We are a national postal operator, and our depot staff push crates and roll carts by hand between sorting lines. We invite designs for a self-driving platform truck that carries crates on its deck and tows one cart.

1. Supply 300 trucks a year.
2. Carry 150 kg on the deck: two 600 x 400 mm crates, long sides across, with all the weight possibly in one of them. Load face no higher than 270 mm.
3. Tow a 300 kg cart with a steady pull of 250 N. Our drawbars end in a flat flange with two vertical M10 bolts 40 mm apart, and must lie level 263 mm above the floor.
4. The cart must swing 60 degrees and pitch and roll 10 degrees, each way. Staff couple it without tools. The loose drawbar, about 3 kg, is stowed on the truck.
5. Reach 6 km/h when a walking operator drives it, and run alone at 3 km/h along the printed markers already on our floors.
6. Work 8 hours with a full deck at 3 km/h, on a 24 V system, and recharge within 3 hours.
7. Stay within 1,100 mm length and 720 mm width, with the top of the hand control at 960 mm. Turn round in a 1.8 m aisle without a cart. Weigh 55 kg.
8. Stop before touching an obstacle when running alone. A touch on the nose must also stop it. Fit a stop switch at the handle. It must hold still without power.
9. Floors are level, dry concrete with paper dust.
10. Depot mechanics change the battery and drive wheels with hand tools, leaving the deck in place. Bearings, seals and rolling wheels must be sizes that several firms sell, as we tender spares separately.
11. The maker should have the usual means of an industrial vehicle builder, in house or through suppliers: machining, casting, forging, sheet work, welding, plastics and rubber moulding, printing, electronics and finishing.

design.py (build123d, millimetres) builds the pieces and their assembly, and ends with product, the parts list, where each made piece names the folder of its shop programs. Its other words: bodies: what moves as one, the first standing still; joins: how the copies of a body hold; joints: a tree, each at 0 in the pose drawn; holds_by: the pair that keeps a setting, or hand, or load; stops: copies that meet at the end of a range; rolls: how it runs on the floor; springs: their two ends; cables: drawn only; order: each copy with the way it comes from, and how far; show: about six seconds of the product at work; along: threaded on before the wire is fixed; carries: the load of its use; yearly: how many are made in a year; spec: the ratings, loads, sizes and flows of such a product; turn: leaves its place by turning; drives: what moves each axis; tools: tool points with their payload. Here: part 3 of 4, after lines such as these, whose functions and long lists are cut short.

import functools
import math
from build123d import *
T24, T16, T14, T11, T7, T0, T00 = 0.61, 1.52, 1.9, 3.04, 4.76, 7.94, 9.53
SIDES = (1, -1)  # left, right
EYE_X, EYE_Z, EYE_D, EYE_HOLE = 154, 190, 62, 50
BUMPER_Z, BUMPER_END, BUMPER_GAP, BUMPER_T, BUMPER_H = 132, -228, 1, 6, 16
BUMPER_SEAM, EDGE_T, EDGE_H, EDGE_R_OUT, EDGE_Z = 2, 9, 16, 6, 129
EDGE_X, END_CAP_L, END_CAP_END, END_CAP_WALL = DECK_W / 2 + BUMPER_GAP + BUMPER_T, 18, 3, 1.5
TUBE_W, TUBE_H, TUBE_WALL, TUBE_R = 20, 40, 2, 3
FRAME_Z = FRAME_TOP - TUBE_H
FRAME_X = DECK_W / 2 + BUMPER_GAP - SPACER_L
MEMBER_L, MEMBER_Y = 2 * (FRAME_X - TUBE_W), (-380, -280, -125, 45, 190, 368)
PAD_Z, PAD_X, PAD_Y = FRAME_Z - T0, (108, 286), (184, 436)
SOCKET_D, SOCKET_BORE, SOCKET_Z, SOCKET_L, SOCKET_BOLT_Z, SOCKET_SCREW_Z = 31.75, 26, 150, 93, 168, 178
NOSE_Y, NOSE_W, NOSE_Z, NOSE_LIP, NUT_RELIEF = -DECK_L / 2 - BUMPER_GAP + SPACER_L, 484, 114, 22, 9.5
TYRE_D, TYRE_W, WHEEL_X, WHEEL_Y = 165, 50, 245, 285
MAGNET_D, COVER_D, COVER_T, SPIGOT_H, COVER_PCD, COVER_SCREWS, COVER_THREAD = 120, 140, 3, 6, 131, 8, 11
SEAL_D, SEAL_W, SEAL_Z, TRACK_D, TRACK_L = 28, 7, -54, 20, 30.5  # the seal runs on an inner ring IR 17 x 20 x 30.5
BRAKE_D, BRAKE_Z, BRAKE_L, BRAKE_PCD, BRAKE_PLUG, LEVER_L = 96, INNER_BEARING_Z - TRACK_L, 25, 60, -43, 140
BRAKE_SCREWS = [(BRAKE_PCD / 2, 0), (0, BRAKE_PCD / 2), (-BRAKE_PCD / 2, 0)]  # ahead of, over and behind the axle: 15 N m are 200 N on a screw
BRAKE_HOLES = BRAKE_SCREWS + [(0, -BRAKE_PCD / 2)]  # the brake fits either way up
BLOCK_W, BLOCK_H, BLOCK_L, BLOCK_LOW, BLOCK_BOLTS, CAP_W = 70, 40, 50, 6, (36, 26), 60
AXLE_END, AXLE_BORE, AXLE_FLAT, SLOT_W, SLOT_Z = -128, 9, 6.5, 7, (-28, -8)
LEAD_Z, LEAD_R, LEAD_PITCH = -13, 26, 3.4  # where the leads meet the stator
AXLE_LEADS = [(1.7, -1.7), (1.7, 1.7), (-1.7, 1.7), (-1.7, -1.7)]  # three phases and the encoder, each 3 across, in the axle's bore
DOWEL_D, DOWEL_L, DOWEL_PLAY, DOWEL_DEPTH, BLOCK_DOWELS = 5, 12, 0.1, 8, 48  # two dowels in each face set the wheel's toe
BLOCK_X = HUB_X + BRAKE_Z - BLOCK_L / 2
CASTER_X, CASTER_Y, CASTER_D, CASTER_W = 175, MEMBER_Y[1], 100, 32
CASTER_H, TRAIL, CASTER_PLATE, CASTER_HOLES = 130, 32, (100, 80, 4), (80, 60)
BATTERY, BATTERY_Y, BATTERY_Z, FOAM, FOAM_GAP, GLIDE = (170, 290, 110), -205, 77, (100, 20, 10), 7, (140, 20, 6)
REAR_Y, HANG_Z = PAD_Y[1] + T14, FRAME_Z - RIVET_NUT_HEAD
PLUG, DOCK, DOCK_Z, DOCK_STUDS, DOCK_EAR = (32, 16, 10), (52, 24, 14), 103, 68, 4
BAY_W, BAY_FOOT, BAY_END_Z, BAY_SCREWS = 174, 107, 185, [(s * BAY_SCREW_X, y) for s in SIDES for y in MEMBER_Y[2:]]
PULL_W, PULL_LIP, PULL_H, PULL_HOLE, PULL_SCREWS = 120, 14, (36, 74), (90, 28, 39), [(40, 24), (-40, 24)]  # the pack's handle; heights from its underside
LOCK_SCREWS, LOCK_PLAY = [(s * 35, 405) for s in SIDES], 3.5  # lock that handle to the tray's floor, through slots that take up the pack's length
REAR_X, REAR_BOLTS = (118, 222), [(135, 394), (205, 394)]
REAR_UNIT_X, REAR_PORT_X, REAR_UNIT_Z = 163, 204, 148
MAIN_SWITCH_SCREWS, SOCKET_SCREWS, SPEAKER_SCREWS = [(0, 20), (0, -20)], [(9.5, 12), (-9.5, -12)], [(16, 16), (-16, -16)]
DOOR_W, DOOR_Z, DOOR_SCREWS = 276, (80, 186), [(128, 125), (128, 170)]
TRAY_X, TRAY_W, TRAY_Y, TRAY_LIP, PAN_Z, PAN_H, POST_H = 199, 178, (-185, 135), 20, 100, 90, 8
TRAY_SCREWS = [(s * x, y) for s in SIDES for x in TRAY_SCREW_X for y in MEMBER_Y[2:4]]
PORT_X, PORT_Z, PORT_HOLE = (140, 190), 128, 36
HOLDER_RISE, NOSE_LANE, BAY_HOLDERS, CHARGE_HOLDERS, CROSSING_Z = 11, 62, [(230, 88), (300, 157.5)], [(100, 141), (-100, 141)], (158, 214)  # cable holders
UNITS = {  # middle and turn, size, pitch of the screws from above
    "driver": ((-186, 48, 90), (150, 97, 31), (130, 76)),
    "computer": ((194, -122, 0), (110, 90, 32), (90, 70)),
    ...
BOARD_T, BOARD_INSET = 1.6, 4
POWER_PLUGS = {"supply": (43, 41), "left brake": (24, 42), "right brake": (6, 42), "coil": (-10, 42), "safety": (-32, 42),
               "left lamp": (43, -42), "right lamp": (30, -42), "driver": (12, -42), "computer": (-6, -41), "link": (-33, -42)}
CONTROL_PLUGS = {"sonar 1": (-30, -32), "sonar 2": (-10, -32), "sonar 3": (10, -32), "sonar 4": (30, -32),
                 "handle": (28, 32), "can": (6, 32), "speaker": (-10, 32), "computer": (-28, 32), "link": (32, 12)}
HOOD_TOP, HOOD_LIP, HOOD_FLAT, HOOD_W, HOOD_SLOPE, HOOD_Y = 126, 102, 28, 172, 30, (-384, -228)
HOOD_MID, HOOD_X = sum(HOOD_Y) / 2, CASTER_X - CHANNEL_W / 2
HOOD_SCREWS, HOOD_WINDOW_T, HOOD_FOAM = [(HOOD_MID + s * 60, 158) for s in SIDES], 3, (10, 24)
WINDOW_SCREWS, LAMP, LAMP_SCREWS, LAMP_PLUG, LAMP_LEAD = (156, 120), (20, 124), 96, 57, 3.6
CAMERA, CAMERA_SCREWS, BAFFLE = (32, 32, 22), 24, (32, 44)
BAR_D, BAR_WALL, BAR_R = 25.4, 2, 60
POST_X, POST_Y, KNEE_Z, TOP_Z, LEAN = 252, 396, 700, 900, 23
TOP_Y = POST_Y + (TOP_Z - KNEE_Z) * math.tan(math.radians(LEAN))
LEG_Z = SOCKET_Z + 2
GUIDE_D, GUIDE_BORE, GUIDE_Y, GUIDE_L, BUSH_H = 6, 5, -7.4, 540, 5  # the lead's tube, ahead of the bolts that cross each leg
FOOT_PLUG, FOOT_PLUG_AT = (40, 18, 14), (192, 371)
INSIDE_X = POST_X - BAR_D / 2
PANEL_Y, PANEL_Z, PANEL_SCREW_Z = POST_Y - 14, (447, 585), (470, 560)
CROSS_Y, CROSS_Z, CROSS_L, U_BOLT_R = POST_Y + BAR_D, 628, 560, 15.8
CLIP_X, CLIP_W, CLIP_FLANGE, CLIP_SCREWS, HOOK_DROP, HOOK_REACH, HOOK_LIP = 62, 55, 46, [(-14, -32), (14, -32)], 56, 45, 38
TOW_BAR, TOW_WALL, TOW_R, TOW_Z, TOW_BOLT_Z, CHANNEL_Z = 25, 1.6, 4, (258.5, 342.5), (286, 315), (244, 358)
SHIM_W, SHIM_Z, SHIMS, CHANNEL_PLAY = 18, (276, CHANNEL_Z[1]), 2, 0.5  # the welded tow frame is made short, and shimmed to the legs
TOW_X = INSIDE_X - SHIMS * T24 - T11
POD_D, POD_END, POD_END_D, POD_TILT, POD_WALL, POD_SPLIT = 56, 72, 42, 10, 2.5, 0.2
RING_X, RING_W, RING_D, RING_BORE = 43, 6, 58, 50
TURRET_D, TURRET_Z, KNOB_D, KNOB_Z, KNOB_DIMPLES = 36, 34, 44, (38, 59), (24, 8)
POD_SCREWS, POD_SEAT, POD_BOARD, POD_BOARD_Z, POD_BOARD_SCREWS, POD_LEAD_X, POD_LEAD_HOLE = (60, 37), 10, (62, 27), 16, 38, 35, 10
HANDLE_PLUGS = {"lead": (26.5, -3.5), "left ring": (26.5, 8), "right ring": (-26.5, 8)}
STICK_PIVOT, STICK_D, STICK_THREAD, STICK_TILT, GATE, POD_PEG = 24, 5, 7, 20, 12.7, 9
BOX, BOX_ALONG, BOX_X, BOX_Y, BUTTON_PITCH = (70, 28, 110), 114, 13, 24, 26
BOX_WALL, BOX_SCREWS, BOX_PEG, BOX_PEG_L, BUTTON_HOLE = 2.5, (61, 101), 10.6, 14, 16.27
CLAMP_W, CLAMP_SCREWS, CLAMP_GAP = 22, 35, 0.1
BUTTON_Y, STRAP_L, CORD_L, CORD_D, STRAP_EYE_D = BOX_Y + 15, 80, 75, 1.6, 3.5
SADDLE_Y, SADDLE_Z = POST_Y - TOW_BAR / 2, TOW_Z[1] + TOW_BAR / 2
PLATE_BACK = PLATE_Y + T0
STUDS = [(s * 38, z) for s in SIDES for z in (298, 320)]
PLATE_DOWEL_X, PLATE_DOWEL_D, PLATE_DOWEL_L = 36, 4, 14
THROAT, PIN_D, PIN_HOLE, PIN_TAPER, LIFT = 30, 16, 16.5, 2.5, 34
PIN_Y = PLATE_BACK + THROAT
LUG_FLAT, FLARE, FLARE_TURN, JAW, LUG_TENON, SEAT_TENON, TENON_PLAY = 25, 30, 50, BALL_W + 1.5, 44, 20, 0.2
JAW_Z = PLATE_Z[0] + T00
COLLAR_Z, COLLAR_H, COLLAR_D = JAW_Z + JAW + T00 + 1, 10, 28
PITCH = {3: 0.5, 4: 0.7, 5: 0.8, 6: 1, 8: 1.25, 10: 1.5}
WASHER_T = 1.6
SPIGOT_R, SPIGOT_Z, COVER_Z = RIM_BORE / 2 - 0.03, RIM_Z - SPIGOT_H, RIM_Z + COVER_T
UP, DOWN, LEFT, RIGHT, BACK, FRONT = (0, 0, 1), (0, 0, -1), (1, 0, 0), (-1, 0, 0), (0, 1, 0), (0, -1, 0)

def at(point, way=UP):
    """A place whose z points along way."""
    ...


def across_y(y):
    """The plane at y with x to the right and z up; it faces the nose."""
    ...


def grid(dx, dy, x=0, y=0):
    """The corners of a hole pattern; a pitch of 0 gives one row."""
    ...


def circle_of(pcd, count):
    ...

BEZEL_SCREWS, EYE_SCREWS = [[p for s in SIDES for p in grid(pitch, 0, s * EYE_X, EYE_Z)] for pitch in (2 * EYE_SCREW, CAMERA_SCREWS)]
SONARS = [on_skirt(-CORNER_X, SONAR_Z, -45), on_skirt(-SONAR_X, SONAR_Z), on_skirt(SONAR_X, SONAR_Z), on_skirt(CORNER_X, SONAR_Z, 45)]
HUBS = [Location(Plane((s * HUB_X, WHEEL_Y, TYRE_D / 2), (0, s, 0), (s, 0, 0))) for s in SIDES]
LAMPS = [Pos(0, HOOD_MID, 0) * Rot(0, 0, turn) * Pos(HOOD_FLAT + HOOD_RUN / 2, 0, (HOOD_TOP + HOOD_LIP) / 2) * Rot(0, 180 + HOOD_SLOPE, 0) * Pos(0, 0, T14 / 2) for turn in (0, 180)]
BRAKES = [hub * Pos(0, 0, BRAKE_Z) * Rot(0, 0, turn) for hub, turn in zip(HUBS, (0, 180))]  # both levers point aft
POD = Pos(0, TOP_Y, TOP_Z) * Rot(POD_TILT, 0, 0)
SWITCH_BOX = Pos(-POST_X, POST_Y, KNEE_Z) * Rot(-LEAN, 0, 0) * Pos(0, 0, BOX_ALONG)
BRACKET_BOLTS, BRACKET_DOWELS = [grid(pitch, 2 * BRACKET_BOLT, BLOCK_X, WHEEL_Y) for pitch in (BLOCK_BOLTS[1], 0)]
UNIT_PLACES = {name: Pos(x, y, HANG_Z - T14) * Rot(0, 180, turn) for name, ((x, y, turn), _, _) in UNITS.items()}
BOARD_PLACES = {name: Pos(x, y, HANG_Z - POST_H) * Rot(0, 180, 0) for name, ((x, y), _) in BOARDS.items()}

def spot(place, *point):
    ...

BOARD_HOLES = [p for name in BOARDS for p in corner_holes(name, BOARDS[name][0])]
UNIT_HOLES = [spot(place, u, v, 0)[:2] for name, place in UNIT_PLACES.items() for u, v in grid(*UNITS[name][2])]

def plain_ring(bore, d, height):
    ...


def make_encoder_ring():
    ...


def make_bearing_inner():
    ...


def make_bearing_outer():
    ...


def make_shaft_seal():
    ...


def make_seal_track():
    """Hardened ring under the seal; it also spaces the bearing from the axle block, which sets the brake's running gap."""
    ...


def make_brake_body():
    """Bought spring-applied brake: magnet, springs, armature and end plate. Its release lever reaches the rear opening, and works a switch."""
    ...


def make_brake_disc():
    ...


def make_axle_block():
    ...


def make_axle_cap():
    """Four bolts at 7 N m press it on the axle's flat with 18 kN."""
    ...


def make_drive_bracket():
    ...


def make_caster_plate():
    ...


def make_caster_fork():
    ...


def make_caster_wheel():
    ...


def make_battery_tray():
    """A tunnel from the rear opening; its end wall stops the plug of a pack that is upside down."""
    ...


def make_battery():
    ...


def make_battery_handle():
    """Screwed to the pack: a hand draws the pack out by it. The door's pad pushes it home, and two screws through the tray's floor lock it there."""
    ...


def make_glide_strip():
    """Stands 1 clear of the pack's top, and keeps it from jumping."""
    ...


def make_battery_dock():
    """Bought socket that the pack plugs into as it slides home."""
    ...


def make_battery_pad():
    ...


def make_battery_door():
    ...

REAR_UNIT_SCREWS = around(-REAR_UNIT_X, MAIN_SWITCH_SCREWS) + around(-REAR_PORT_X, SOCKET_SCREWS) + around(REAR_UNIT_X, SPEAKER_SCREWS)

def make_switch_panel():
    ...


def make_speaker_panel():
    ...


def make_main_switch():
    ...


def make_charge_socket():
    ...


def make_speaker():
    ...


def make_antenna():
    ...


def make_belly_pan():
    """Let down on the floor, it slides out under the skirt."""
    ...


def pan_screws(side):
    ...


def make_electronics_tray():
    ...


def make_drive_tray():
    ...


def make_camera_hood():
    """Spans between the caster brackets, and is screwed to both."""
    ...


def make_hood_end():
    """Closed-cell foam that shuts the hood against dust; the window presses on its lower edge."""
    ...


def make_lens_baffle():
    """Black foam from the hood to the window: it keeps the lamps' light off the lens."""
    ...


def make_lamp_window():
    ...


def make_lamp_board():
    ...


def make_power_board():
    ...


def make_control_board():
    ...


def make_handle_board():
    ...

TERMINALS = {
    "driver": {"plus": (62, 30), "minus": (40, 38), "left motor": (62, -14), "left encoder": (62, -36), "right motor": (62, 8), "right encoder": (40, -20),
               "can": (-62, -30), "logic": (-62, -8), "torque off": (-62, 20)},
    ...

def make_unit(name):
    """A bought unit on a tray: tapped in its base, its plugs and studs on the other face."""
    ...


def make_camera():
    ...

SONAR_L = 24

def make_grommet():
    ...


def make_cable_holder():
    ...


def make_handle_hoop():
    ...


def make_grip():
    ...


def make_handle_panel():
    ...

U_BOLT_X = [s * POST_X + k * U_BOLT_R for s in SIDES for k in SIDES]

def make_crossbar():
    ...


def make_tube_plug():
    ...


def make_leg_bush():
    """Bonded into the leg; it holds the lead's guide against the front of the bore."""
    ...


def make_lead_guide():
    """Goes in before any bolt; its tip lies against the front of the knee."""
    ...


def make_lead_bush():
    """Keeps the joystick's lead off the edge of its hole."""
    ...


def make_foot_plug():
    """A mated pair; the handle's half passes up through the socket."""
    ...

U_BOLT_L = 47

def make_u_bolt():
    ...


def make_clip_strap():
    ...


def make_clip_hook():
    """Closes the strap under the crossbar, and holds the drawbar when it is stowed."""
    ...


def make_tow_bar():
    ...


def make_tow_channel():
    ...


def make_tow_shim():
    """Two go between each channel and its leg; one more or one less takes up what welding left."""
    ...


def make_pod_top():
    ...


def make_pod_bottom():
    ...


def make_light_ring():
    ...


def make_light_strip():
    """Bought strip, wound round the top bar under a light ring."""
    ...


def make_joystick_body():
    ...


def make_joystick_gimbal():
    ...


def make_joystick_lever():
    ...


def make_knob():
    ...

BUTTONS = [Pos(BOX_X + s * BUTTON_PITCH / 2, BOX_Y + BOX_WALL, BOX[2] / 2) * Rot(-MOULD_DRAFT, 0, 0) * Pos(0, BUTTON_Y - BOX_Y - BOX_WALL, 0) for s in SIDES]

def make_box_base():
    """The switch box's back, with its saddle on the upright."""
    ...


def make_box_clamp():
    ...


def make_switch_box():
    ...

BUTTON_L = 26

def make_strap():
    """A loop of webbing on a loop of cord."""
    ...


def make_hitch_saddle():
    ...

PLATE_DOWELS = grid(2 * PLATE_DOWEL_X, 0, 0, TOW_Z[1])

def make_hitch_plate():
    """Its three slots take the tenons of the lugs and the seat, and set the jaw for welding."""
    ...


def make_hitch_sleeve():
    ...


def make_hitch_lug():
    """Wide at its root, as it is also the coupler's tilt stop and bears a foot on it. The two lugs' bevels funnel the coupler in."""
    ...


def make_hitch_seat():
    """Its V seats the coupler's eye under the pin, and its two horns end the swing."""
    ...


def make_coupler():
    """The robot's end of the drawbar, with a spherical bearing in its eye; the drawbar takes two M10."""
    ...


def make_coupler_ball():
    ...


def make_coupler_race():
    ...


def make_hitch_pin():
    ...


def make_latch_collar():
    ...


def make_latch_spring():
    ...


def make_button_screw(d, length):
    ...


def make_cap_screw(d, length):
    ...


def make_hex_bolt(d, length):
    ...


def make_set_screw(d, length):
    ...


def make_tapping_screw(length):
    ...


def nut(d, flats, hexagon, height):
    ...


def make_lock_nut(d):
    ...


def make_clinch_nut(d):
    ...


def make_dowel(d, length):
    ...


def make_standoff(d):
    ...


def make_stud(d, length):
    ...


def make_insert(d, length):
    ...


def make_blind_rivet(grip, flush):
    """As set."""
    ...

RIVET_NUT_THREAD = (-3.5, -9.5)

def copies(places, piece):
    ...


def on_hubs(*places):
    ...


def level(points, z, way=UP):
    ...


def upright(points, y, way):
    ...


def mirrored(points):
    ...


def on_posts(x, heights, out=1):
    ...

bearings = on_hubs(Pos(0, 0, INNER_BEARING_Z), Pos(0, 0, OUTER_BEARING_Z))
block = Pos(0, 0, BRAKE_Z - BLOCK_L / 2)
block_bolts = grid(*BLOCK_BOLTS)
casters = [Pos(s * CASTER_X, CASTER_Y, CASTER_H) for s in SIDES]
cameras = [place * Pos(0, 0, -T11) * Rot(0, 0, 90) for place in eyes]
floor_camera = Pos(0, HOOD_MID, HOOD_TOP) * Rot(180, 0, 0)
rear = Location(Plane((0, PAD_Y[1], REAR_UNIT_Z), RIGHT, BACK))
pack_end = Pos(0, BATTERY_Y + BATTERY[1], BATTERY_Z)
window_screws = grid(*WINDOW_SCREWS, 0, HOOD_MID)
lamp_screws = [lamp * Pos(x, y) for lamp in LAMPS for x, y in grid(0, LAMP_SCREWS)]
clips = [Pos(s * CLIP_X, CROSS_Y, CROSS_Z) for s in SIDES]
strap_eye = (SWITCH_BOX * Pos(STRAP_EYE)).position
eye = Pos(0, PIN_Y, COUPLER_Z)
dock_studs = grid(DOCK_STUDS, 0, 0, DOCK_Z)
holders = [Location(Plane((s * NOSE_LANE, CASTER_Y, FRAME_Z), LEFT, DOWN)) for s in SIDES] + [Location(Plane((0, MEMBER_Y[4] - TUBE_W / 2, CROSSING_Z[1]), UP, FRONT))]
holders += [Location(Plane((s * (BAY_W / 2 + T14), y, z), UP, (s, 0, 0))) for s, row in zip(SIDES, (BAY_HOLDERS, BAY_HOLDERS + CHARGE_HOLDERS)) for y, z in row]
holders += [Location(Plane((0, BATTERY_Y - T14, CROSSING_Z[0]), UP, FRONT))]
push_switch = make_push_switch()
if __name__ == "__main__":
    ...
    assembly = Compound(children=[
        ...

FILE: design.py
        *copies(on_hubs(*[p for s in (-1, 1) for p in level(circle_of(COVER_PCD, COVER_SCREWS), s * COVER_Z, (0, 0, s))]), make_button_screw(4, 12)),  # Hub screw
        *copies(bearings, make_bearing_inner()),  # Bearing inner ring
        *copies(bearings, make_bearing_outer()),  # Bearing outer ring
        *copies(on_hubs(Pos(0, 0, SEAL_Z)), make_shaft_seal()),  # Shaft seal
        *copies(on_hubs(Pos(0, 0, BRAKE_Z)), make_seal_track()),  # Seal track
        *copies(on_hubs(Pos(0, 0, -SPIGOT_Z)), make_encoder_ring()),  # Encoder ring
        *copies(BRAKES, make_brake_body()),  # Brake body
        *copies(BRAKES, make_brake_disc()),  # Brake disc
        *copies(on_hubs(*level(BRAKE_SCREWS, BRAKE_Z - BLOCK_L, DOWN)), make_cap_screw(5, 60)),  # Brake screw
        *copies(on_hubs(block), make_axle_block()),  # Axle block
        *copies(on_hubs(*[block * p for p in upright(grid(BLOCK_DOWELS, 0), BLOCK_H - DOWEL_DEPTH + 0.5, BACK)]) + level(mirrored(BRACKET_DOWELS), FRAME_Z, DOWN), make_dowel(DOWEL_D, DOWEL_L)),  # Drive dowel
        *copies(on_hubs(block * Pos(0, -AXLE_FLAT, 0) * Rot(90, 0, 0)), make_axle_cap()),  # Axle cap
        *copies(on_hubs(*[block * p for p in upright(block_bolts, -AXLE_FLAT - T0, FRONT)]), make_cap_screw(8, 70)),  # Axle bolt
        *copies(on_hubs(*[block * p for p in upright(block_bolts, BLOCK_H + T7, BACK)]), make_lock_nut(8)),  # Axle nut
        *copies([Pos(s * BLOCK_X, WHEEL_Y, TYRE_D / 2 + BLOCK_H) for s in SIDES], make_drive_bracket()),  # Drive bracket
        *copies(level(mirrored(BRACKET_BOLTS), PAD_Z - T7, DOWN), plain_ring(8.4, 16, WASHER_T)),  # Bracket washer
        *copies(level(mirrored(BRACKET_BOLTS), PAD_Z - T7 - WASHER_T, DOWN), make_cap_screw(8, 16)),  # Bracket bolt
        *copies(casters, make_caster_plate()),  # Caster plate
        *copies(casters, make_caster_fork()),  # Caster fork
        *copies([at((s * CASTER_X, CASTER_Y + TRAIL, CASTER_D / 2), LEFT) for s in SIDES], make_caster_wheel()),  # Caster wheel
        *copies([caster * p for caster in casters for p in level(grid(*CASTER_HOLES), -CASTER_PLATE[2], DOWN)], make_button_screw(8, 20)),  # Caster bolt
        *copies([caster * p for caster in casters for p in level(grid(*CASTER_HOLES), T7)], make_lock_nut(8)),  # Caster nut
        Location() * make_battery_tray(),  # Battery tray-1
        *copies(level(BAY_SCREWS, HANG_Z - T14, DOWN), make_button_screw(5, 12)),  # Bay screw
        *copies(upright(dock_studs, BATTERY_Y, FRONT), make_stud(4, 12)),  # Dock stud
        Location(across_y(BATTERY_Y - T14)) * Pos(0, DOCK_Z) * make_battery_dock(),  # Battery dock-1
        *copies(upright(dock_studs, BATTERY_Y - T14 - DOCK_EAR, FRONT), make_lock_nut(4)),  # Dock nut
        *copies(holders, make_cable_holder()),  # Cable holder
        Pos(0, BATTERY_Y, BATTERY_Z) * make_battery(),  # Battery-1
        pack_end * make_battery_handle(),  # Battery handle-1
        *copies([pack_end * p for p in upright(PULL_SCREWS, T14, BACK)], make_button_screw(5, 8)),  # Pack screw
        *copies(level(LOCK_SCREWS, BATTERY_Z + T14), make_clinch_nut(5)),  # Pack lock nut
        *copies(level(LOCK_SCREWS, BATTERY_Z - T14, DOWN), make_button_screw(5, 8)),  # Pack lock screw
        *copies([Pos(0, y, FRAME_Z) for y in MEMBER_Y[2:4]], make_glide_strip()),  # Glide strip
        Location(across_y(REAR_Y)) * Pos(0, DOOR_Z[0] + FOAM[1] / 2 + 1) * make_battery_pad(),  # Battery pad-1
        Location(across_y(REAR_Y + T14)) * make_battery_door(),  # Battery door-1
        *copies(upright(mirrored(DOOR_SCREWS), REAR_Y + T14, BACK), make_button_screw(5, 8)),  # Door screw
        *copies(upright(mirrored(DOOR_SCREWS), PAD_Y[1], FRONT), make_clinch_nut(5)),  # Door nut
        Location() * make_switch_panel(),  # Switch panel-1
        Location() * make_speaker_panel(),  # Speaker panel-1
        *copies(level(mirrored(REAR_BOLTS), PAD_Z - T14, DOWN), make_button_screw(6, 10)),  # Rear panel screw
        rear * Pos(REAR_UNIT_X, 0) * make_main_switch(),  # Main switch-1
        rear * Pos(REAR_PORT_X, 0) * make_charge_socket(),  # Charge socket-1
        rear * Pos(-REAR_UNIT_X, 0) * Rot(0, 0, 90) * make_speaker(),  # Speaker-1
        *copies(upright(REAR_UNIT_SCREWS, REAR_Y, BACK), make_button_screw(3, 6)),  # Rear unit screw
        rear * Pos(-REAR_PORT_X, 0, T14) * make_antenna(),  # Antenna-1
        rear * at((-REAR_PORT_X, 0, 0), DOWN) * nut(10, 16, 5, 5),  # Antenna nut-1
        *copies([Pos(s * TRAY_X, 0, PAN_Z) for s in SIDES], make_belly_pan()),  # Belly pan
        *copies(level(pan_screws(1) + pan_screws(-1), PAN_Z, DOWN), make_button_screw(5, 8)),  # Pan screw
        Location() * make_electronics_tray(),  # Electronics tray-1
        Location() * make_drive_tray(),  # Drive tray-1
        *copies(level(pan_screws(1) + pan_screws(-1), PAN_Z + 2 * T14), make_clinch_nut(5)),  # Tray nut
        *copies([at((s * x, y, PORT_Z), way) for s in SIDES for y, way in zip(TRAY_Y, (BACK, FRONT)) for x in PORT_X], make_grommet()),  # Grommet
        *copies(level(TRAY_SCREWS, HANG_Z - T14, DOWN), make_button_screw(5, 12)),  # Tray screw
        UNIT_PLACES["driver"] * make_unit("driver"),  # Servo driver-1
        UNIT_PLACES["computer"] * make_unit("computer"),  # Computer-1
        UNIT_PLACES["contactor"] * make_unit("contactor"),  # Contactor-1
        UNIT_PLACES["fuse"] * make_unit("fuse"),  # Main fuse-1
        UNIT_PLACES["logic fuse"] * make_unit("logic fuse"),  # Logic fuse-1
        UNIT_PLACES["busbar"] * make_unit("busbar"),  # Busbar-1
        UNIT_PLACES["safety"] * make_unit("safety"),  # Safety controller-1
        *copies(level(sorted(UNIT_HOLES, reverse=True), HANG_Z), make_button_screw(4, 8)),  # Unit screw
        *copies(level(BOARD_HOLES, HANG_Z, DOWN), make_standoff(3)),  # Board post
        BOARD_PLACES["power"] * make_power_board(),  # Power board-1
        BOARD_PLACES["control"] * make_control_board(),  # Control board-1
        *copies(level(BOARD_HOLES, HANG_Z - POST_H - BOARD_T, DOWN), make_button_screw(3, 6)),  # Board screw
        Location() * make_camera_hood(),  # Camera hood-1

        *copies([at((s * (HOOD_X - T14), y, z), (-s, 0, 0)) for s in SIDES for y, z in HOOD_SCREWS], make_button_screw(4, 8)),  # Hood screw
        *copies([Location(Plane((0, y, HOOD_TOP - T14), (s, 0, 0), (0, -s, 0))) for s, y in zip(SIDES, HOOD_Y[::-1])], make_hood_end()),  # Hood end
        at((0, HOOD_MID, HOOD_TOP - T14), DOWN) * make_lens_baffle(),  # Lens baffle-1
        *copies(LAMPS, make_lamp_board()),  # Lamp board
        *copies([p * at((0, 0, -T14), DOWN) for p in lamp_screws] + level(window_screws, HOOD_LIP + T14), make_clinch_nut(3)),  # Lamp nut
        *copies([p * Pos(0, 0, BOARD_T) for p in lamp_screws], make_button_screw(3, 6)),  # Lamp screw
        Pos(0, HOOD_MID, HOOD_LIP - HOOD_WINDOW_T) * make_lamp_window(),  # Lamp window-1
        *copies(level(window_screws, HOOD_LIP - HOOD_WINDOW_T, DOWN), make_button_screw(3, 8)),  # Window screw
        *copies(cameras + [floor_camera], make_camera()),  # Camera
        *copies(upright(EYE_SCREWS, NOSE_Y + T11 + CAMERA[2], BACK), make_cap_screw(3, 25)),  # Eye screw
        *copies([floor_camera * Pos(x, y, T14) for x, y in grid(CAMERA_SCREWS, 0)], make_button_screw(3, 8)),  # Camera screw
        Location() * make_handle_hoop(),  # Handle hoop-1
        *copies([Pos(s * POST_X, POST_Y, LEG_Z) for s in SIDES], make_leg_bush()),  # Leg bush
        *copies([Pos(s * POST_X, POST_Y + GUIDE_Y, LEG_Z - BUSH_H) for s in SIDES], make_lead_guide()),  # Lead guide
        POD * Pos(POD_LEAD_X, 0, BAR_D / 2) * make_lead_bush(),  # Lead bush-1
        *copies(level(mirrored([FOOT_PLUG_AT]), PAD_Z), make_foot_plug()),  # Foot plug
        *copies([at((s * POST_X, POST_Y - BAR_D / 2 - 6, SOCKET_SCREW_Z), FRONT) for s in SIDES], make_set_screw(5, 6)),  # Socket screw
        *copies(on_posts(POST_X - SOCKET_D / 2, [SOCKET_BOLT_Z], -1), make_hex_bolt(8, 45)),  # Handle bolt
        *copies(on_posts(POST_X + SOCKET_D / 2, [SOCKET_BOLT_Z]), make_lock_nut(8)),  # Handle nut
        *copies([POD * at((s * POD_END, 0, 0), (s, 0, 0)) for s in SIDES], make_grip()),  # Grip
        POD * make_pod_top(),  # Pod top-1
        POD * make_pod_bottom(),  # Pod bottom-1
        *copies([POD * p for p in level(grid(*POD_SCREWS), POD_SPLIT, DOWN)], make_insert(3, 4)),  # Pod insert
        *copies([POD * p for p in level(grid(*POD_SCREWS), -POD_SEAT, DOWN)], make_cap_screw(3, 16)),  # Pod screw
        *copies([POD * Location(Plane((s * (RING_X + RING_W / 2), 0, 0), (0, k, 0), LEFT)) for k in SIDES for s in SIDES], make_light_ring()),  # Light ring
        *copies([POD * at((s * (RING_X + RING_W / 2), 0, 0), LEFT) for s in SIDES], make_light_strip()),  # Light strip
        POD * Pos(0, 0, POD_BOARD_Z) * make_handle_board(),  # Handle board-1
        *copies([POD * p for p in level(grid(POD_BOARD_SCREWS, 0), POD_BOARD_Z, DOWN)], make_tapping_screw(9.5)),  # Handle board screw
        POD * Pos(0, 0, STICK_PIVOT) * make_joystick_body(),  # Joystick body-1
        POD * Pos(0, 0, STICK_PIVOT) * make_joystick_gimbal(),  # Joystick gimbal-1
        POD * Pos(0, 0, STICK_PIVOT) * make_joystick_lever(),  # Joystick lever-1
        POD * make_knob(),  # Knob-1
        POD * at((0, 0, KNOB_Z[0]), DOWN) * make_insert(4, 8),  # Knob insert-1
        SWITCH_BOX * make_box_base(),  # Box base-1
        SWITCH_BOX * make_switch_box(),  # Switch box-1
        SWITCH_BOX * make_box_clamp(),  # Box clamp-1
        *copies([SWITCH_BOX * p for p in upright(grid(*BOX_SCREWS, BOX_X), BOX_Y, FRONT)], make_tapping_screw(9.5)),  # Box screw
        *copies([SWITCH_BOX * p for p in upright(grid(CLAMP_SCREWS, 0), CLAMP_GAP, FRONT)], make_insert(3, 4)),  # Clamp insert
        *copies([SWITCH_BOX * p for p in upright(grid(CLAMP_SCREWS, 0), -6, FRONT)], make_cap_screw(3, 12)),  # Clamp screw
        SWITCH_BOX * BUTTONS[0] * push_switch,  # Stop switch-1
        SWITCH_BOX * BUTTONS[1] * push_switch,  # Start switch-1
        Pos(strap_eye) * Pos(0, 0, (CORD_D - STRAP_EYE_D) / 2 + 0.02) * make_strap(),  # Strap-1
        Location() * make_handle_panel(),  # Handle panel-1
        *copies(on_posts(INSIDE_X - T16, PANEL_SCREW_Z, -1), make_clinch_nut(5)),  # Panel nut
        *copies(on_posts(POST_X + BAR_D / 2, PANEL_SCREW_Z), make_button_screw(5, 30)),  # Panel screw
        Pos(0, CROSS_Y, CROSS_Z) * make_crossbar(),  # Crossbar-1
        *copies([at((s * CROSS_L / 2, CROSS_Y, CROSS_Z), (s, 0, 0)) for s in SIDES], make_tube_plug()),  # Tube plug
        *copies([Pos(s * POST_X, POST_Y + 0.1, CROSS_Z) for s in SIDES], make_u_bolt()),  # U-bolt
        *copies(upright([(x, CROSS_Z) for x in U_BOLT_X], CROSS_Y + BAR_D / 2, BACK), make_lock_nut(6)),  # U-bolt nut
        *copies(clips, make_clip_strap()),  # Clip strap
        *copies(clips, make_clip_hook()),  # Clip hook
        *copies([clip * p for clip in clips for p in level(CLIP_SCREWS, T14 - BAR_D / 2)], make_button_screw(5, 12)),  # Clip screw
        *copies([clip * p for clip in clips for p in level(CLIP_SCREWS, -T14 - BAR_D / 2, DOWN)], make_lock_nut(5)),  # Clip nut
        *copies([clip * at((0, BAR_D / 2 + T14, 0), BACK) for clip in clips], make_blind_rivet(T14 + BAR_WALL + 0.45, False)),  # Strap rivet
        *copies([Pos(0, POST_Y, z) for z in TOW_Z], make_tow_bar()),  # Tow bar
        *copies([Pos(s * POST_X, POST_Y, 0) * Rot(0, 0, 90 - 90 * s) for s in SIDES], make_tow_channel()),  # Tow channel
        *copies([Location(Plane((s * (INSIDE_X - k * T24), POST_Y, sum(SHIM_Z) / 2), (0, -s, 0), (-s, 0, 0))) for s in SIDES for k in range(SHIMS)], make_tow_shim()),  # Tow shim
        *copies(on_posts(POST_X + BAR_D / 2, TOW_BOLT_Z), make_button_screw(6, 40)),  # Tow bolt
        *copies(on_posts(TOW_X, TOW_BOLT_Z, -1), make_lock_nut(6)),  # Tow nut
        Location() * make_hitch_saddle(),  # Hitch saddle-1
        *copies(upright(STUDS, SADDLE_Y - T11, BACK), make_stud(6, 45)),  # Hitch stud
        *copies(upright(STUDS, SADDLE_Y, BACK), make_hitch_sleeve()),  # Hitch sleeve
        Location(across_y(PLATE_BACK)) * make_hitch_plate(),  # Hitch plate-1
        *copies(upright(STUDS, PLATE_BACK, BACK), make_lock_nut(6)),  # Hitch nut
        *copies(upright(PLATE_DOWELS, PLATE_BACK, FRONT), make_dowel(PLATE_DOWEL_D, PLATE_DOWEL_L)),  # Hitch dowel
        *copies([Pos(0, PIN_Y, JAW_Z) * Rot(0, 180, 0), Pos(0, PIN_Y, JAW_Z + JAW)], make_hitch_lug()),  # Hitch lug
        eye * make_hitch_seat(),  # Hitch seat-1
        eye * make_coupler(),  # Coupler-1
        eye * make_coupler_race(),  # Coupler race-1
        eye * make_coupler_ball(),  # Coupler ball-1
        Pos(0, PIN_Y, SADDLE_Z + T11) * make_hitch_pin(),  # Hitch pin-1
        Pos(0, PIN_Y, COLLAR_Z) * make_latch_collar(),  # Latch collar-1
        at((PIN_D / 2 - 0.03 + 6, PIN_Y, COLLAR_Z + COLLAR_H / 2), LEFT) * make_set_screw(5, 6),  # Collar screw-1
        Pos(0, PIN_Y, COLLAR_Z + COLLAR_H) * make_latch_spring(),  # Latch spring-1
    ])


# ---------------------------------------------------------------- harness
def lead(d, colour, *corners):
    """A cable on the frame, straight from corner to corner; a fourth number is that corner's radius."""
    points = [Vector(*tuple(c)[:3]) for c in corners]
    ways = [(b - a).normalized() for a, b in zip(points, points[1:])]
    through = [(points[0], ways[0])]
    for corner, point, before, after in zip(corners[1:], points[1:], ways, ways[1:]):
        radius = (*corner, 3.3 * d)[3]
        reach = radius * math.tan(math.radians(before.get_angle(after)) / 2)
        through += [(point - before * reach, before), (point + after * reach, after)] if reach > 0.3 else [(point, after)]
    through.append((points[-1], ways[-1]))
    return {"d": d, "finish": colour + " rubber", "through": [["frame", [round(v, 2) for v in p], [round(v, 4) for v in w]] for p, w in through]}


def terminal(name, which):
    """Where a lead meets a unit or a board on a tray."""
    if name in UNITS:
        return spot(UNIT_PLACES[name], *TERMINALS[name][which], UNITS[name][1][2])
    return spot(BOARD_PLACES[name], *{"power": POWER_PLUGS, "control": CONTROL_PLUGS}[name][which], BOARD_T)


def up_to(name, which, z, aside=0):
    x, y, high = terminal(name, which)
    return [(x + aside, y, z), (x + aside, y, high)]


def jumper(d, colour, start, end, z):
    return lead(d, colour, *up_to(*start, z)[::-1], *up_to(*end, z))


# Where each lead lines up with its grommet, outside the tray; leads that share a terminal stand side by side
WAYS = {
    "fuse": {"in": [(-135, -209, 139)], "out": [(-137, 179, 119)]},
    "busbar": {"battery": [(-181, -228, 134)], "logic": [(-181, -211, 127)]},
    "safety": {"edge": [(-202, -201, 132)], "board": [(-195, -219, 123)], "charger": [(-195, 146, 123)], "box": [(-131, 142, 120)]},
    "logic fuse": {"out": [(-145, -216, 118)]},
    "contactor": {"coil": [(-199, -224, 123)], "in": [(-189, 171, 116)]},
    "driver": {"logic": [(-138, -194, 129)], "can": [(-131, -202, 135)], "left motor": [(-180, 144, 127), (-192, 168, 141), (-187, 150, 138)],
               "left encoder": [(-202, 148, 133)], "right motor": [(-195, 192, 134), (-191, 185, 131), (-134, 174, 123)], "right encoder": [(-199, 188, 123)]},
    "power": {"supply": [(138, -207, 123), (130, -194, 128)], "coil": [(146, -203, 132)], "driver": [(132, -195, 136)], "safety": [(181, -195, 132)],
              "left lamp": [(194, -201, 118)], "right lamp": [(179, -227, 122)], "left brake": [(132, 194, 137)], "right brake": [(142, 146, 128)]},
    "control": {"can": [(141, -194, 140)], "sonar 1": [(194, -209, 138)], "sonar 2": [(201, -217, 124)], "sonar 3": [(200, -220, 120)], "sonar 4": [(133, -229, 129)],
                "handle": [(197, 182, 128)], "speaker": [(139, 175, 118)]},
    "computer": {"left camera": [(189, -225, 124)], "right camera": [(200, -213, 133)], "floor camera": [(188, -218, 132)], "antenna": [(196, 143, 137)]}}


def entry(name, which, k=0):
    """In through a grommet, and up to a terminal."""
    ways = WAYS[name][which]
    x, y, z = ways[k]
    return [(x, y, z), (x, TRAY_Y[y > 0] - math.copysign(14, y), z), *up_to(name, which, z, LEAD_PITCH * (k - (len(ways) - 1) / 2))]


def from_above(high, *end):
    way = entry(*end)
    return [(*way[0][:2], high), *way]


HOLDER_X, FRONT_LANE, REAR_LANE, NOSE_Z_LANE = BAY_W / 2 + T14 + HOLDER_RISE, BATTERY_Y - T14 - HOLDER_RISE, MEMBER_Y[4] - TUBE_W / 2 - HOLDER_RISE, FRAME_Z - HOLDER_RISE


def held(s, row, z):
    """Forward through a holder on the battery tray's wall."""
    return [(s * HOLDER_X, BAY_HOLDERS[row][0] + 18 * k, z) for k in SIDES]


def tray_to_tray(d, colour, start, end, k):
    """Round the front of the battery tray, as the k-th lead of its holder."""
    return lead(d, colour, *entry(*start)[::-1], *[(s * 60, FRONT_LANE, CROSSING_Z[0] + LEAD_PITCH * (k - 2.5)) for s in (-1, 1)], *entry(*end))


def over_pack(s, k, *end):
    """From side s over the battery's way, as the k-th lead of its holder."""
    x, z = s * (BAY_FOOT + 4 + LEAD_PITCH * k), CROSSING_Z[1] + LEAD_PITCH * (k - 2)
    return [(x, REAR_LANE, PAN_Z), (x, REAR_LANE, z), (0, REAR_LANE, z), *from_above(z, *end)]


def drive_leads(k):
    hub, s, side, low = HUBS[k], SIDES[k], ("left", "right")[k], BAY_HOLDERS[0][1] - 2 * LEAD_PITCH
    starts, ends = [(LEAD_R, LEAD_Z - LEAD_PITCH * j) for j in range(3)] + [(-LEAD_R, LEAD_Z)], [(side + " motor", j) for j in range(3)] + [(side + " encoder", 0)]
    leads = []
    for j, ((u, v), (r, z), end, row) in enumerate(zip(AXLE_LEADS, starts, ends, (1, 3, 2, 0))):
        onward = over_pack(s, j + 1, "driver", *end) if s > 0 else entry("driver", *end)
        leads.append(lead(3, "orange" if j < 3 else "grey", spot(hub, u, r, z), spot(hub, u, v, z), spot(hub, u, v, AXLE_END - 11 - s * u), *held(s, 0, low + LEAD_PITCH * row), *onward))
    plug, high = spot(BRAKES[k], BRAKE_PLUG, 0, -8), low + 4 * LEAD_PITCH
    onward = entry("power", side + " brake") if s > 0 else over_pack(s, 0, "power", side + " brake")
    return leads + [lead(3, "black", plug, (s * (HOLDER_X + 42), *plug[1:]), (s * (HOLDER_X + 18), plug[1], high), (s * HOLDER_X, plug[1], high), held(s, 0, high)[1], *onward)]


def down_the_leg(s):
    """From the knee down the guide, and in a drip loop to the plug at the foot."""
    y, (x, plug_y), z = POST_Y + GUIDE_Y, FOOT_PLUG_AT, PAD_Z - FOOT_PLUG[2] / 2
    x += FOOT_PLUG[0] / 2
    return [(s * POST_X, y, KNEE_Z + 1.5, BAR_R - GUIDE_Y), (s * POST_X, y, 126), (s * (x + 16), plug_y, 126), (s * (x + 16), plug_y, z), (s * x, plug_y, z)]


def forward(s, y, z, *end):
    """Along the battery tray's wall from y, and in at the rear of a tray."""
    return [(s * HOLDER_X, y, z), (s * HOLDER_X, 215, z), *entry(*end)]


def from_foot(s, z, *end):
    x, y, high = s * (FOOT_PLUG_AT[0] - FOOT_PLUG[0] / 2), FOOT_PLUG_AT[1], PAD_Z - FOOT_PLUG[2] / 2
    return [(x, y, high), (x - 12 * s, y, high), (x - 42 * s, y, z), *forward(s, y, z, *end)]


def from_panel(x, depth, z, corner, slot, *end):
    return [(x, PAD_Y[1] - depth, z), (x, corner, z), *forward(math.copysign(1, x), corner, slot, *end)]


DOCK_LEAD_Y, FUSE_LANE = BATTERY_Y - T14 - DOCK[2] + 5, -245


def from_dock(x, z):
    return [(x, DOCK_LEAD_Y, DOCK_Z + DOCK[1] / 2), (x, DOCK_LEAD_Y, z)]


def from_nose(x, *end):
    """Aft under two cross members, then across to the left tray."""
    way = from_above(NOSE_Z_LANE, *end)
    return [(x, way[0][1], NOSE_Z_LANE), *way]


def sonar_lead(k):
    s, corner, over = -SIDES[k // 2], k in (0, 3), MEMBER_Y[0] - 17
    x = s * (NOSE_LANE + (8 if corner else -8))
    tip, behind = [spot(SONARS[k], 0, 0, -SONAR_L - v) for v in (0, 14)]
    way = [(*behind[:2], FRAME_Z + 12), (x + 10 * s, over, FRAME_Z + 12), (x, over, NOSE_Z_LANE)] if corner else [(x, MEMBER_Y[0], NOSE_Z_LANE)]
    return lead(3, "grey", tip, behind, *way, *from_nose(x, "control", f"sonar {k + 1}"))


def camera_lead(s, side):
    y, z = NOSE_Y + T11 + CAMERA[2], FRAME_Z + 5
    return lead(4, "black", (s * EYE_X, y, z), (s * EYE_X, y + 14, z), (s * (NOSE_LANE + 30), y + 14, z), (s * NOSE_LANE, y + 14, NOSE_Z_LANE), *from_nose(s * NOSE_LANE, "computer", side + " camera"))


def on_handle_board(which, out=0):
    x, y = HANDLE_PLUGS[which]
    return spot(POD, x + math.copysign(3 + out, x), y, POD_BOARD_Z + BOARD_T + 2)


# Rails. 25.2 V from the pack (29.4 when full), 35 A peak, through its dock, the 40 A fuse and the main switch; 6 mm2 leads, back over the busbar.
#   The charge socket reaches the pack's own fused charge input through the dock.
#   Drive rail: contactor (50 A) -> two-channel servo driver, 14 A rated and held to 17.5 A peak a channel (15 N m) -> three 2.5 mm2 FEP wires through each axle.
#   Encoders, Hall signals and winding thermistors -> servo driver; it takes its orders over CAN from the control board.
#   Logic supply: 21 to 29.4 V, 3.3 A at most. 6 mm2 from the contactor's live stud to the 5 A logic fuse in the same tray, and 1 mm2 from there to the power board
#   -> 12 V 2 A for the computer, 5 V 1 A for the control and handle boards, and the 24 V rail; 440 ohm precharge the drive rail through a diode in the driver.
#   24 V rail: regulated, 2.5 A -> the two lamp boards (each holds its own 0.07 A), the safety controller (0.15 A), the safe rail,
#   and the driver's logic (0.1 A), which keeps the encoders counting through a stop.
#   Safe rail: that 24 V through the safety controller's two force-guided contacts -> two brakes (0.6 A each, held at half voltage) and the contactor coil (0.15 A).
#   Safety controller, each input on its own test pulse: stop switch and safety edge (two channels each), the brakes' release switches, the charge socket's switch,
#   the contactor's mirror contact, and the start switch, which counts only when it is pressed and let go. It opens the safe rail and the driver's torque-off input.
#   Holding start mutes a pressed edge for 5 s, and the control board then allows only reverse at creep speed, to back off.
#   Sonars, speaker and the handle board (joystick, light strips) -> control board. Three cameras and the antenna -> computer.
#   Each joystick axis has two opposed channels, which add up to 5 V; any broken wire to the stick, ground included, spoils the sum, and the control board drops the contactor and the brakes.
#   The sonars and cameras stop the truck short of an obstacle, and within 0.3 m of one it only creeps, at 0.04 m/s. From that speed the edge stops it with a 300 kg cart
#   in 3.6 mm (2 in the relays' and brakes' 50 ms, 1.6 skidding), within its 5 mm of crush; it is no guard at travel speed. The gyro cuts the torque if the nose lifts.
# Run time: 756 Wh give 9.8 h at 42 W standing load and 35 W for a full deck at 3 km/h; towing shortens it.
BUTTON_END, OUTLET_X = BOX[2] / 2 - BUTTON_L, -EDGE_X - EDGE_T / 2
STOP_X, START_X = [BOX_X + s * BUTTON_PITCH / 2 for s in SIDES]
LAMP_ENDS = [spot(lamp, 0, LAMP_PLUG, LAMP_LEAD) for lamp in LAMPS]
CABLES = [
    lead(5, "red", *from_dock(0, 134), *entry("fuse", "in")),
    lead(5, "black", *from_dock(12, 140), *entry("busbar", "battery")),
    lead(5, "red", *from_panel(-REAR_UNIT_X - 7, 30, 150, 382, 150, "fuse", "out")),
    lead(5, "red", *from_panel(-REAR_UNIT_X + 7, 30, 155.3, 388, 155.3, "contactor", "in")),
    jumper(5, "red", ("contactor", "out"), ("driver", "plus"), 109),
    jumper(5, "black", ("busbar", "driver"), ("driver", "minus"), 114),
    lead(5, "red", *up_to("contactor", "logic", 130)[::-1], *[(FUSE_LANE, y, z) for y, z in ((40, 130), (0, 150), (-110, 150))], *up_to("logic fuse", "in", 150)),
    lead(4, "black", (-REAR_PORT_X, PAD_Y[1] - 25, 141), (-REAR_PORT_X, 392, 141), (-HOLDER_X, 376, 141), (-HOLDER_X, BATTERY_Y + 60, 141),
         (-HOLDER_X, DOCK_LEAD_Y, 129), *from_dock(-14, 129)[::-1]),
    lead(3, "blue", *from_panel(-REAR_PORT_X, 25, 156, 380, 160, "safety", "charger")),
    *drive_leads(0), *drive_leads(1),
    *[tray_to_tray(*row, k) for k, row in enumerate((
        (3, "red", ("logic fuse", "out"), ("power", "supply", 0)), (3, "black", ("busbar", "logic"), ("power", "supply", 1)), (3, "blue", ("contactor", "coil"), ("power", "coil")),
        (3, "white", ("driver", "logic"), ("power", "driver")), (3, "green", ("driver", "can"), ("control", "can")), (4, "yellow", ("safety", "board"), ("power", "safety"))))],
    jumper(3, "yellow", ("safety", "torque off"), ("driver", "torque off"), 117),
    jumper(3, "yellow", ("safety", "mirror"), ("contactor", "mirror"), 108),
    jumper(4, "yellow", ("power", "computer"), ("computer", "supply"), 136),
    jumper(4, "grey", ("power", "link"), ("control", "link"), 125),
    jumper(3, "grey", ("control", "computer"), ("computer", "control"), 143),
    lead(3, "black", on_handle_board("lead"), (*on_handle_board("lead", 6.5), 6), (*spot(POD, POD_LEAD_X, 1, -2), 9),
         (POST_X, TOP_Y - 3, TOP_Z, BAR_R), *down_the_leg(1)),
    *[lead(1, "white", on_handle_board(side + " ring"), on_handle_board(side + " ring", 6), spot(POD, s * RING_X, 8, 10.7)) for s, side in zip(SIDES, ("left", "right"))],
    lead(4, "red", *[(*spot(SWITCH_BOX, *p), 12) for p in ((STOP_X, BUTTON_Y, BUTTON_END), (STOP_X, BUTTON_Y, 0), (0, BUTTON_Y, 0), (0, GUIDE_Y, 0))], *down_the_leg(-1)),
    lead(3, "white", *[spot(SWITCH_BOX, x, BUTTON_Y, BUTTON_END - drop) for x, drop in ((START_X, 0), (START_X, 12), (STOP_X - 4, 12), (STOP_X - 4, 0))]),
    lead(3, "black", *from_foot(1, 164, "control", "handle")),
    lead(4, "red", *from_foot(-1, 164, "safety", "box")),
    lead(3, "black", *from_panel(REAR_UNIT_X, 20, 150, 390, 150, "control", "speaker")),
    lead(3, "black", *from_panel(REAR_PORT_X, 12, REAR_UNIT_Z, 382, 157, "computer", "antenna")),
    camera_lead(1, "left"), camera_lead(-1, "right"), *[sonar_lead(k) for k in range(4)],
    lead(4, "black", (8, HOOD_MID, HOOD_TOP + CAMERA[2]), (8, HOOD_MID, 174), (8, HOOD_Y[1] + 2, 174), *from_above(174, "computer", "floor camera")),
    lead(3, "white", LAMP_ENDS[0], (LAMP_ENDS[0][0], FRONT_LANE + 2, LAMP_ENDS[0][2]), *entry("power", "left lamp")),
    lead(3, "white", LAMP_ENDS[1], *[(LAMP_ENDS[1][0], HOOD_Y[0] - 12, z) for z in (LAMP_ENDS[1][2], 132)], (LAMP_ENDS[1][0], HOOD_Y[1] + 4, 132), *entry("power", "right lamp")),
    lead(3, "black", (OUTLET_X, BUMPER_END, EDGE_Z), (OUTLET_X, BUMPER_END + 14, EDGE_Z), (OUTLET_X + 2, BUMPER_END + 20, 105), (-FRAME_X + 10, BUMPER_END + 20, 105), *entry("safety", "edge"))]


# ---------------------------------------------------------------- product
def made(material, finish, folder=None, **more):
    return {"material": material, "finish": finish, "folder": folder, **more}


def bought(name, finish=None, grams=None, material=None, threads=None):
    return {k: v for k, v in dict(bought=name, finish=finish, grams=grams, material=material, threads=threads).items() if v}


def thread(d, points, start, end, male=False, pitch=None):
    return [{"male": male, "d": d, "pitch": pitch or PITCH[d], "from": [x, y, start], "to": [x, y, end]} for x, y in points]


def on_tray(name, label, finish, grams):
    return bought(label, finish, grams, threads=thread(4, grid(*UNITS[name][2]), 0, 8))


STEEL, STRONG, ALU, ALU_BAR, STAINLESS = "mild steel S235", "structural steel S355", "aluminium 5052-H32", "aluminium 6061-T6", "stainless steel 304"
BLACK, ZINC, PLASTIC, BURNISHED = "black paint", "zinc steel", "black plastic", "blackened steel"
CASTER, BRAKE, STICK = "swivel castor 100 mm, plate 100 x 80, polyurethane, 150 kg", "spring-applied brake 24 V 15 W, 15 N m, with latching hand release and release switch", "two-axis Hall joystick 5 V, two opposed outputs an axis, spring centred"
EYE = "spherical plain bearing GE 17 FW, 17 x 35 x 20, maintenance-free"
PIECES = {
    "Deck cover": made("ABS", "#d02a32 plastic"), "Bezel": made("ABS", PLASTIC), "Eye window": made("acrylic", "#101014 plastic"),
    "Bumper spacer": made(ALU_BAR, "aluminium"), "Hitch sleeve": made(ALU_BAR, "aluminium"), "Bumper rail": made("aluminium 6063-T6", "aluminium"),
    **{name: made(STRONG, BLACK) for name in ("Side rail", "Cross member", "Handle socket", "Bumper tab", "Handle hoop", "Crossbar")},
    **{name: made(STEEL, BLACK) for name in ("Corner plate", "Sensor bar", "Drive bracket", "Caster bracket", "Handle panel", "Tow bar", "Tow channel")},
    **{name: made(ALU, "aluminium") for name in ("Deck plate", "Electronics tray", "Drive tray")},
    **{name: made(ALU, BLACK) for name in ("Battery tray", "Battery handle", "Battery door", "Switch panel", "Speaker panel", "Belly pan", "Camera hood")},
    "Axle": made("alloy steel 42CrMo4", BURNISHED), "Stator carrier": made(ALU_BAR, "aluminium"), "Rim": made(ALU_BAR, "aluminium"),
    "Outer cover": made(ALU_BAR, BLACK), "Inner cover": made(ALU_BAR, BLACK), "Axle block": made(ALU_BAR, "aluminium"),
    **{name: made(STRONG, ZINC) for name in ("Axle cap", "Hitch saddle")}, **{name: made(STEEL, ZINC) for name in ("Hitch plate", "Hitch lug", "Hitch seat", "Coupler")},
    "Hitch pin": made("steel C45", ZINC), "Latch collar": made("free-cutting steel 11SMnPb30", ZINC), "Latch spring": made(STAINLESS, "stainless steel"),
    **{name: made(STAINLESS, "stainless steel") for name in ("Clip strap", "Clip hook", "Tow shim")}, "Tyre": made("rubber NR", "black rubber"),
    **{name: made("foam", "dark grey foam") for name in ("Battery pad", "Hood end", "Lens baffle")}, "Lamp window": made("acrylic", "clear"), "Light ring": made("acrylic", "#5cffb0 plastic"), "Grip": made("rubber EPDM", "black rubber"),
    **{name: made("ABS", PLASTIC) for name in ("Pod top", "Pod bottom", "Box base", "Switch box")}, **{name: made("PA12", PLASTIC) for name in ("Knob", "Box clamp", "Leg bush")},
    **{name: made("FR4", "green plastic") for name in ("Power board", "Control board", "Handle board", "Lamp board")},
    "Sonar": bought("ultrasonic distance sensor 5 V 0.1 W, snap-in 20 mm", PLASTIC, 14),
    "Safety edge": bought("pressure-sensitive safety edge 16 x 9, two normally closed channels, 24 V 1 A", "black rubber", 130, "rubber EPDM"),
    "Edge cap": bought("end cap for safety edge 16 x 9", "black rubber", 2, "rubber EPDM"), "Edge outlet": bought("end cap with cable outlet for safety edge 16 x 9", "black rubber", 2, "rubber EPDM"),
    "Stator": bought("frameless outer-rotor motor stator 106 x 50, 27 teeth, 24 V 250 W, 12 N m, class F, with thermistor", "copper", 1760),
    "Magnet ring": bought("frameless motor rotor ring 120 x 52, 30 poles", "steel", 880),
    "Encoder head": bought("magnetic encoder read head 5 V, 1400 lines with commutation signals", "green plastic", 6),
    "Encoder ring": bought("magnetic encoder ring 48 x 54 x 5", "dark grey plastic", 12),
    "Cover ring": bought("ORING 120x1.5", "black rubber", material="rubber NBR"),
    "Bearing inner ring": bought("BEARING 6203"), "Bearing outer ring": bought("BEARING 6203"),
    "Bearing spring": bought("wave spring washer 17.3 x 23, 1.8 free, 80 N at 1 high", BURNISHED, 1, "spring steel"),
    "Lead seal": bought("neutral-cure silicone sealant", "black rubber", 1, "silicone"),
    "Shaft seal": bought("radial shaft seal 20 x 28 x 7", "black rubber", 4, "rubber NBR"),
    "Seal track": bought("hardened and ground inner ring IR 17 x 20 x 30.5", "steel", 21, "bearing steel 100Cr6"),
    "Brake body": bought(BRAKE, "dark grey paint", 800, threads=thread(5, BRAKE_HOLES, 0, 12)), "Brake disc": bought(BRAKE, "dark grey plastic", 50),
    "Coupler ball": bought(EYE, "steel", 40), "Coupler race": bought(EYE, "steel", 42),
    "Caster plate": bought(CASTER, ZINC, 300), "Caster fork": bought(CASTER, ZINC, 380), "Caster wheel": bought(CASTER, "dark grey rubber", 300),
    "Battery": bought("lithium-ion battery pack 25.2 V 30 Ah, 50 A, with protection board, fuse and thermistor", "dark grey plastic", 7000,
                      threads=[{"male": False, "d": 5, "pitch": PITCH[5], "from": [x, BATTERY[1], z], "to": [x, BATTERY[1] - 8, z]} for x, z in PULL_SCREWS]),
    "Glide strip": bought("self-adhesive glide strip 140 x 20 x 6", "white plastic", 18, "PA6"),
    "Battery dock": bought("self-aligning battery connector 60 V 60 A, with two charge contacts", PLASTIC, 35),
    "Cable holder": bought("self-adhesive flat cable holder with latching foam jaw", PLASTIC, 2, "PA6"),
    "Deck rivet": {**bought("ISO 15980 countersunk blind rivet 4 x 8, steel", ZINC, 0.7), "set": True}, "Strap rivet": {**bought("ISO 15983 blind rivet 4 x 8, stainless", "stainless steel", 0.9), "set": True},
    "Pan nut": {**bought("blind rivet nut M5, flat head, knurled", ZINC, 2.5, threads=thread(5, [(0, 0)], *RIVET_NUT_THREAD)), "set": True},
    "Main switch": bought("rotary main switch 48 V 63 A", "red plastic", 90, threads=thread(3, MAIN_SWITCH_SCREWS, 0, -6)),
    "Charge socket": bought("XLR charge socket 50 V 16 A, with a switch that the plug opens", PLASTIC, 20, threads=thread(3, [(-x, y) for x, y in SOCKET_SCREWS], 0, -6)),
    "Speaker": bought("speaker 40 mm 8 ohm 2 W", PLASTIC, 30, threads=thread(3, SPEAKER_SCREWS, 0, -6)),
    "Antenna": bought("Wi-Fi puck antenna, M10 x 0.75 stud", PLASTIC, 18, threads=thread(10, [(0, 0)], 0, -12, True, 0.75)), "Antenna nut": bought("ISO4035 M10x0.75"),
    "Grommet": bought("open grommet 36 x 30", "black rubber", 4, "rubber EPDM"),
    "Servo driver": on_tray("driver", "two-channel servo driver 24 V (18 to 36), 15 A rated and 30 A peak a channel, CAN, safe torque off, separate logic supply, precharge input with diode", "dark blue paint", 420),
    "Computer": on_tray("computer", "fanless computer 12 V 15 W with Wi-Fi", "grey paint", 380),
    "Contactor": on_tray("contactor", "DC contactor 50 A, coil 24 V 3.6 W, with mirror contact", PLASTIC, 160),
    "Safety controller": on_tray("safety", "safety controller 24 V 3 W, ten inputs with test pulses, two force-guided relay outputs 6 A", "yellow plastic", 280),
    "Main fuse": on_tray("fuse", "fuse holder with 40 A 32 V fuse", "red plastic", 45),
    "Logic fuse": on_tray("logic fuse", "fuse holder with 5 A 32 V fuse, studs for 6 mm2", "red plastic", 25),
    "Busbar": on_tray("busbar", "insulated busbar 100 A, three studs", PLASTIC, 60),
    "Camera": bought("global-shutter USB camera 5 V 1 W, 60 frames a second, M12 lens", PLASTIC, 32, threads=thread(3, grid(CAMERA_SCREWS, 0), 0, -7)),
    "Joystick body": bought(STICK, "grey plastic", 5), "Joystick gimbal": bought(STICK, "grey plastic", 1),
    "Joystick lever": bought(STICK, "steel", 3, threads=thread(4, [(0, 0)], KNOB_Z[0] - STICK_PIVOT, KNOB_Z[0] + STICK_THREAD - STICK_PIVOT, True)),
    "Stop switch": bought("latching stop switch, snap-in 16 mm, two normally closed contacts, 24 V 3 A", "red plastic", 10),
    "Start switch": bought("push switch, snap-in 16 mm, normally open, 24 V 3 A", "white plastic", 9),
    "Strap": bought("wrist strap, nylon webbing", "#b0242c fabric", 4, "fabric"),
    "Tube plug": bought("ribbed tube plug 25.4", PLASTIC, 3, "LDPE"), "Rail plug": bought("ribbed tube plug 20 x 40", PLASTIC, 4, "LDPE"),
    "Lead guide": bought("nylon tube 6 x 5, 540 long", PLASTIC, 5, "PA6"), "Lead bush": bought("open cable bush 10", PLASTIC, 0.2, "PA6"),
    "Foot plug": bought("latching in-line connector, eight ways, 50 V 3 A, on a self-adhesive base", PLASTIC, 12, "PA6"),

    "Light strip": {**bought("self-adhesive LED strip 5 wide, eight addressable colour LEDs, 5 V 0.6 W", "white plastic", 1), "flexible": True},
    "U-bolt": bought("U-bolt M6 for 25.4 tube", BURNISHED, 32, threads=[{"male": True, "d": 6, "pitch": 1, "from": [s * U_BOLT_R, 20, 0], "to": [s * U_BOLT_R, U_BOLT_L, 0]} for s in SIDES]),
    "Deck screw": bought("ISO10642 M4x10", BURNISHED), "Hub screw": bought("ISO7380 M4x12", BURNISHED), "Panel screw": bought("ISO7380 M5x30"), "U-bolt nut": bought("ISO7040 M6", BURNISHED),
    **{name: bought(size) for size, names in {
        "ISO7380 M5x22": ["Bumper screw"], "ISO7380 M3x6": ["Rear unit screw", "Board screw", "Lamp screw"], "ISO7380 M3x8": ["Window screw", "Camera screw"],
        "ISO7380 M4x8": ["Unit screw", "Hood screw"], "ISO7380 M5x8": ["Door screw", "Pan screw", "Pack screw", "Pack lock screw"], "ISO7380 M5x12": ["Clip screw", "Tray screw", "Bay screw"],
        "ISO7380 M6x10": ["Rear panel screw"], "ISO7380 M6x40": ["Tow bolt"], "ISO7380 M8x20": ["Caster bolt"],
        "ISO4762 M3x8": ["Bezel screw"], "ISO4762 M3x12": ["Clamp screw"], "ISO4762 M3x16": ["Pod screw"], "ISO4762 M3x25": ["Eye screw"], "ISO4762 M5x60": ["Brake screw"], "ISO4762 M8x16": ["Bracket bolt"], "ISO4762 M8x70": ["Axle bolt"],
        "ISO4017 M8x45": ["Handle bolt"], "ISO4026 M5x6": ["Collar screw", "Socket screw"], "TAPPING 2.9x9.5": ["Box screw", "Handle board screw"], "ISO7089 M8": ["Bracket washer"],
        "ISO10511 M4": ["Dock nut"], "ISO7040 M5": ["Clip nut"], "ISO7040 M6": ["Tow nut", "Hitch nut"], "ISO7040 M8": ["Axle nut", "Caster nut", "Handle nut"], "ISO2338 5x12": ["Drive dowel"], "ISO2338 4x14": ["Hitch dowel"],
        "CLINCH M3": ["Lamp nut"], "CLINCH M4": ["Deck nut"], "CLINCH M5": ["Door nut", "Panel nut", "Tray nut", "Pack lock nut"], "STANDOFF M3x8": ["Board post"],
        "STUD M4x12": ["Dock stud"], "STUD M6x45": ["Hitch stud"], "INSERT M3x4": ["Pod insert", "Clamp insert", "Bezel insert"], "INSERT M4x8": ["Knob insert"]}.items() for name in names}}
for name, piece in PIECES.items():
    if "folder" in piece:
        piece["folder"] = name.lower().replace(" ", "_")


def n(name, first=1, last=None):
    """The names of a run of copies."""
    return [f"{name}-{k}" for k in range(first, (last or first) + 1)]


def share(name, k, count=1):
    """The k-th set of count copies."""
    return n(name, k * count + 1, (k + 1) * count)


def join(kind, firsts, seconds):
    pairs = zip(firsts, seconds) if len(firsts) == len(seconds) else ((a, b) for a in firsts for b in seconds)
    return [[a, b, kind] for a, b in pairs]


def put(names, way=None, travel=60, **more):
    return {"put": names, **({"from": [round(v, 5) for v in way], "travel": travel} if way else {}), **more}


def group(name, way, travel, *steps):
    return [{"group": name, "steps": list(steps)}, put(["@" + name], way, travel)]


def way_of(place, local=UP):
    return tuple(Vector(spot(place, *local)) - place.position)
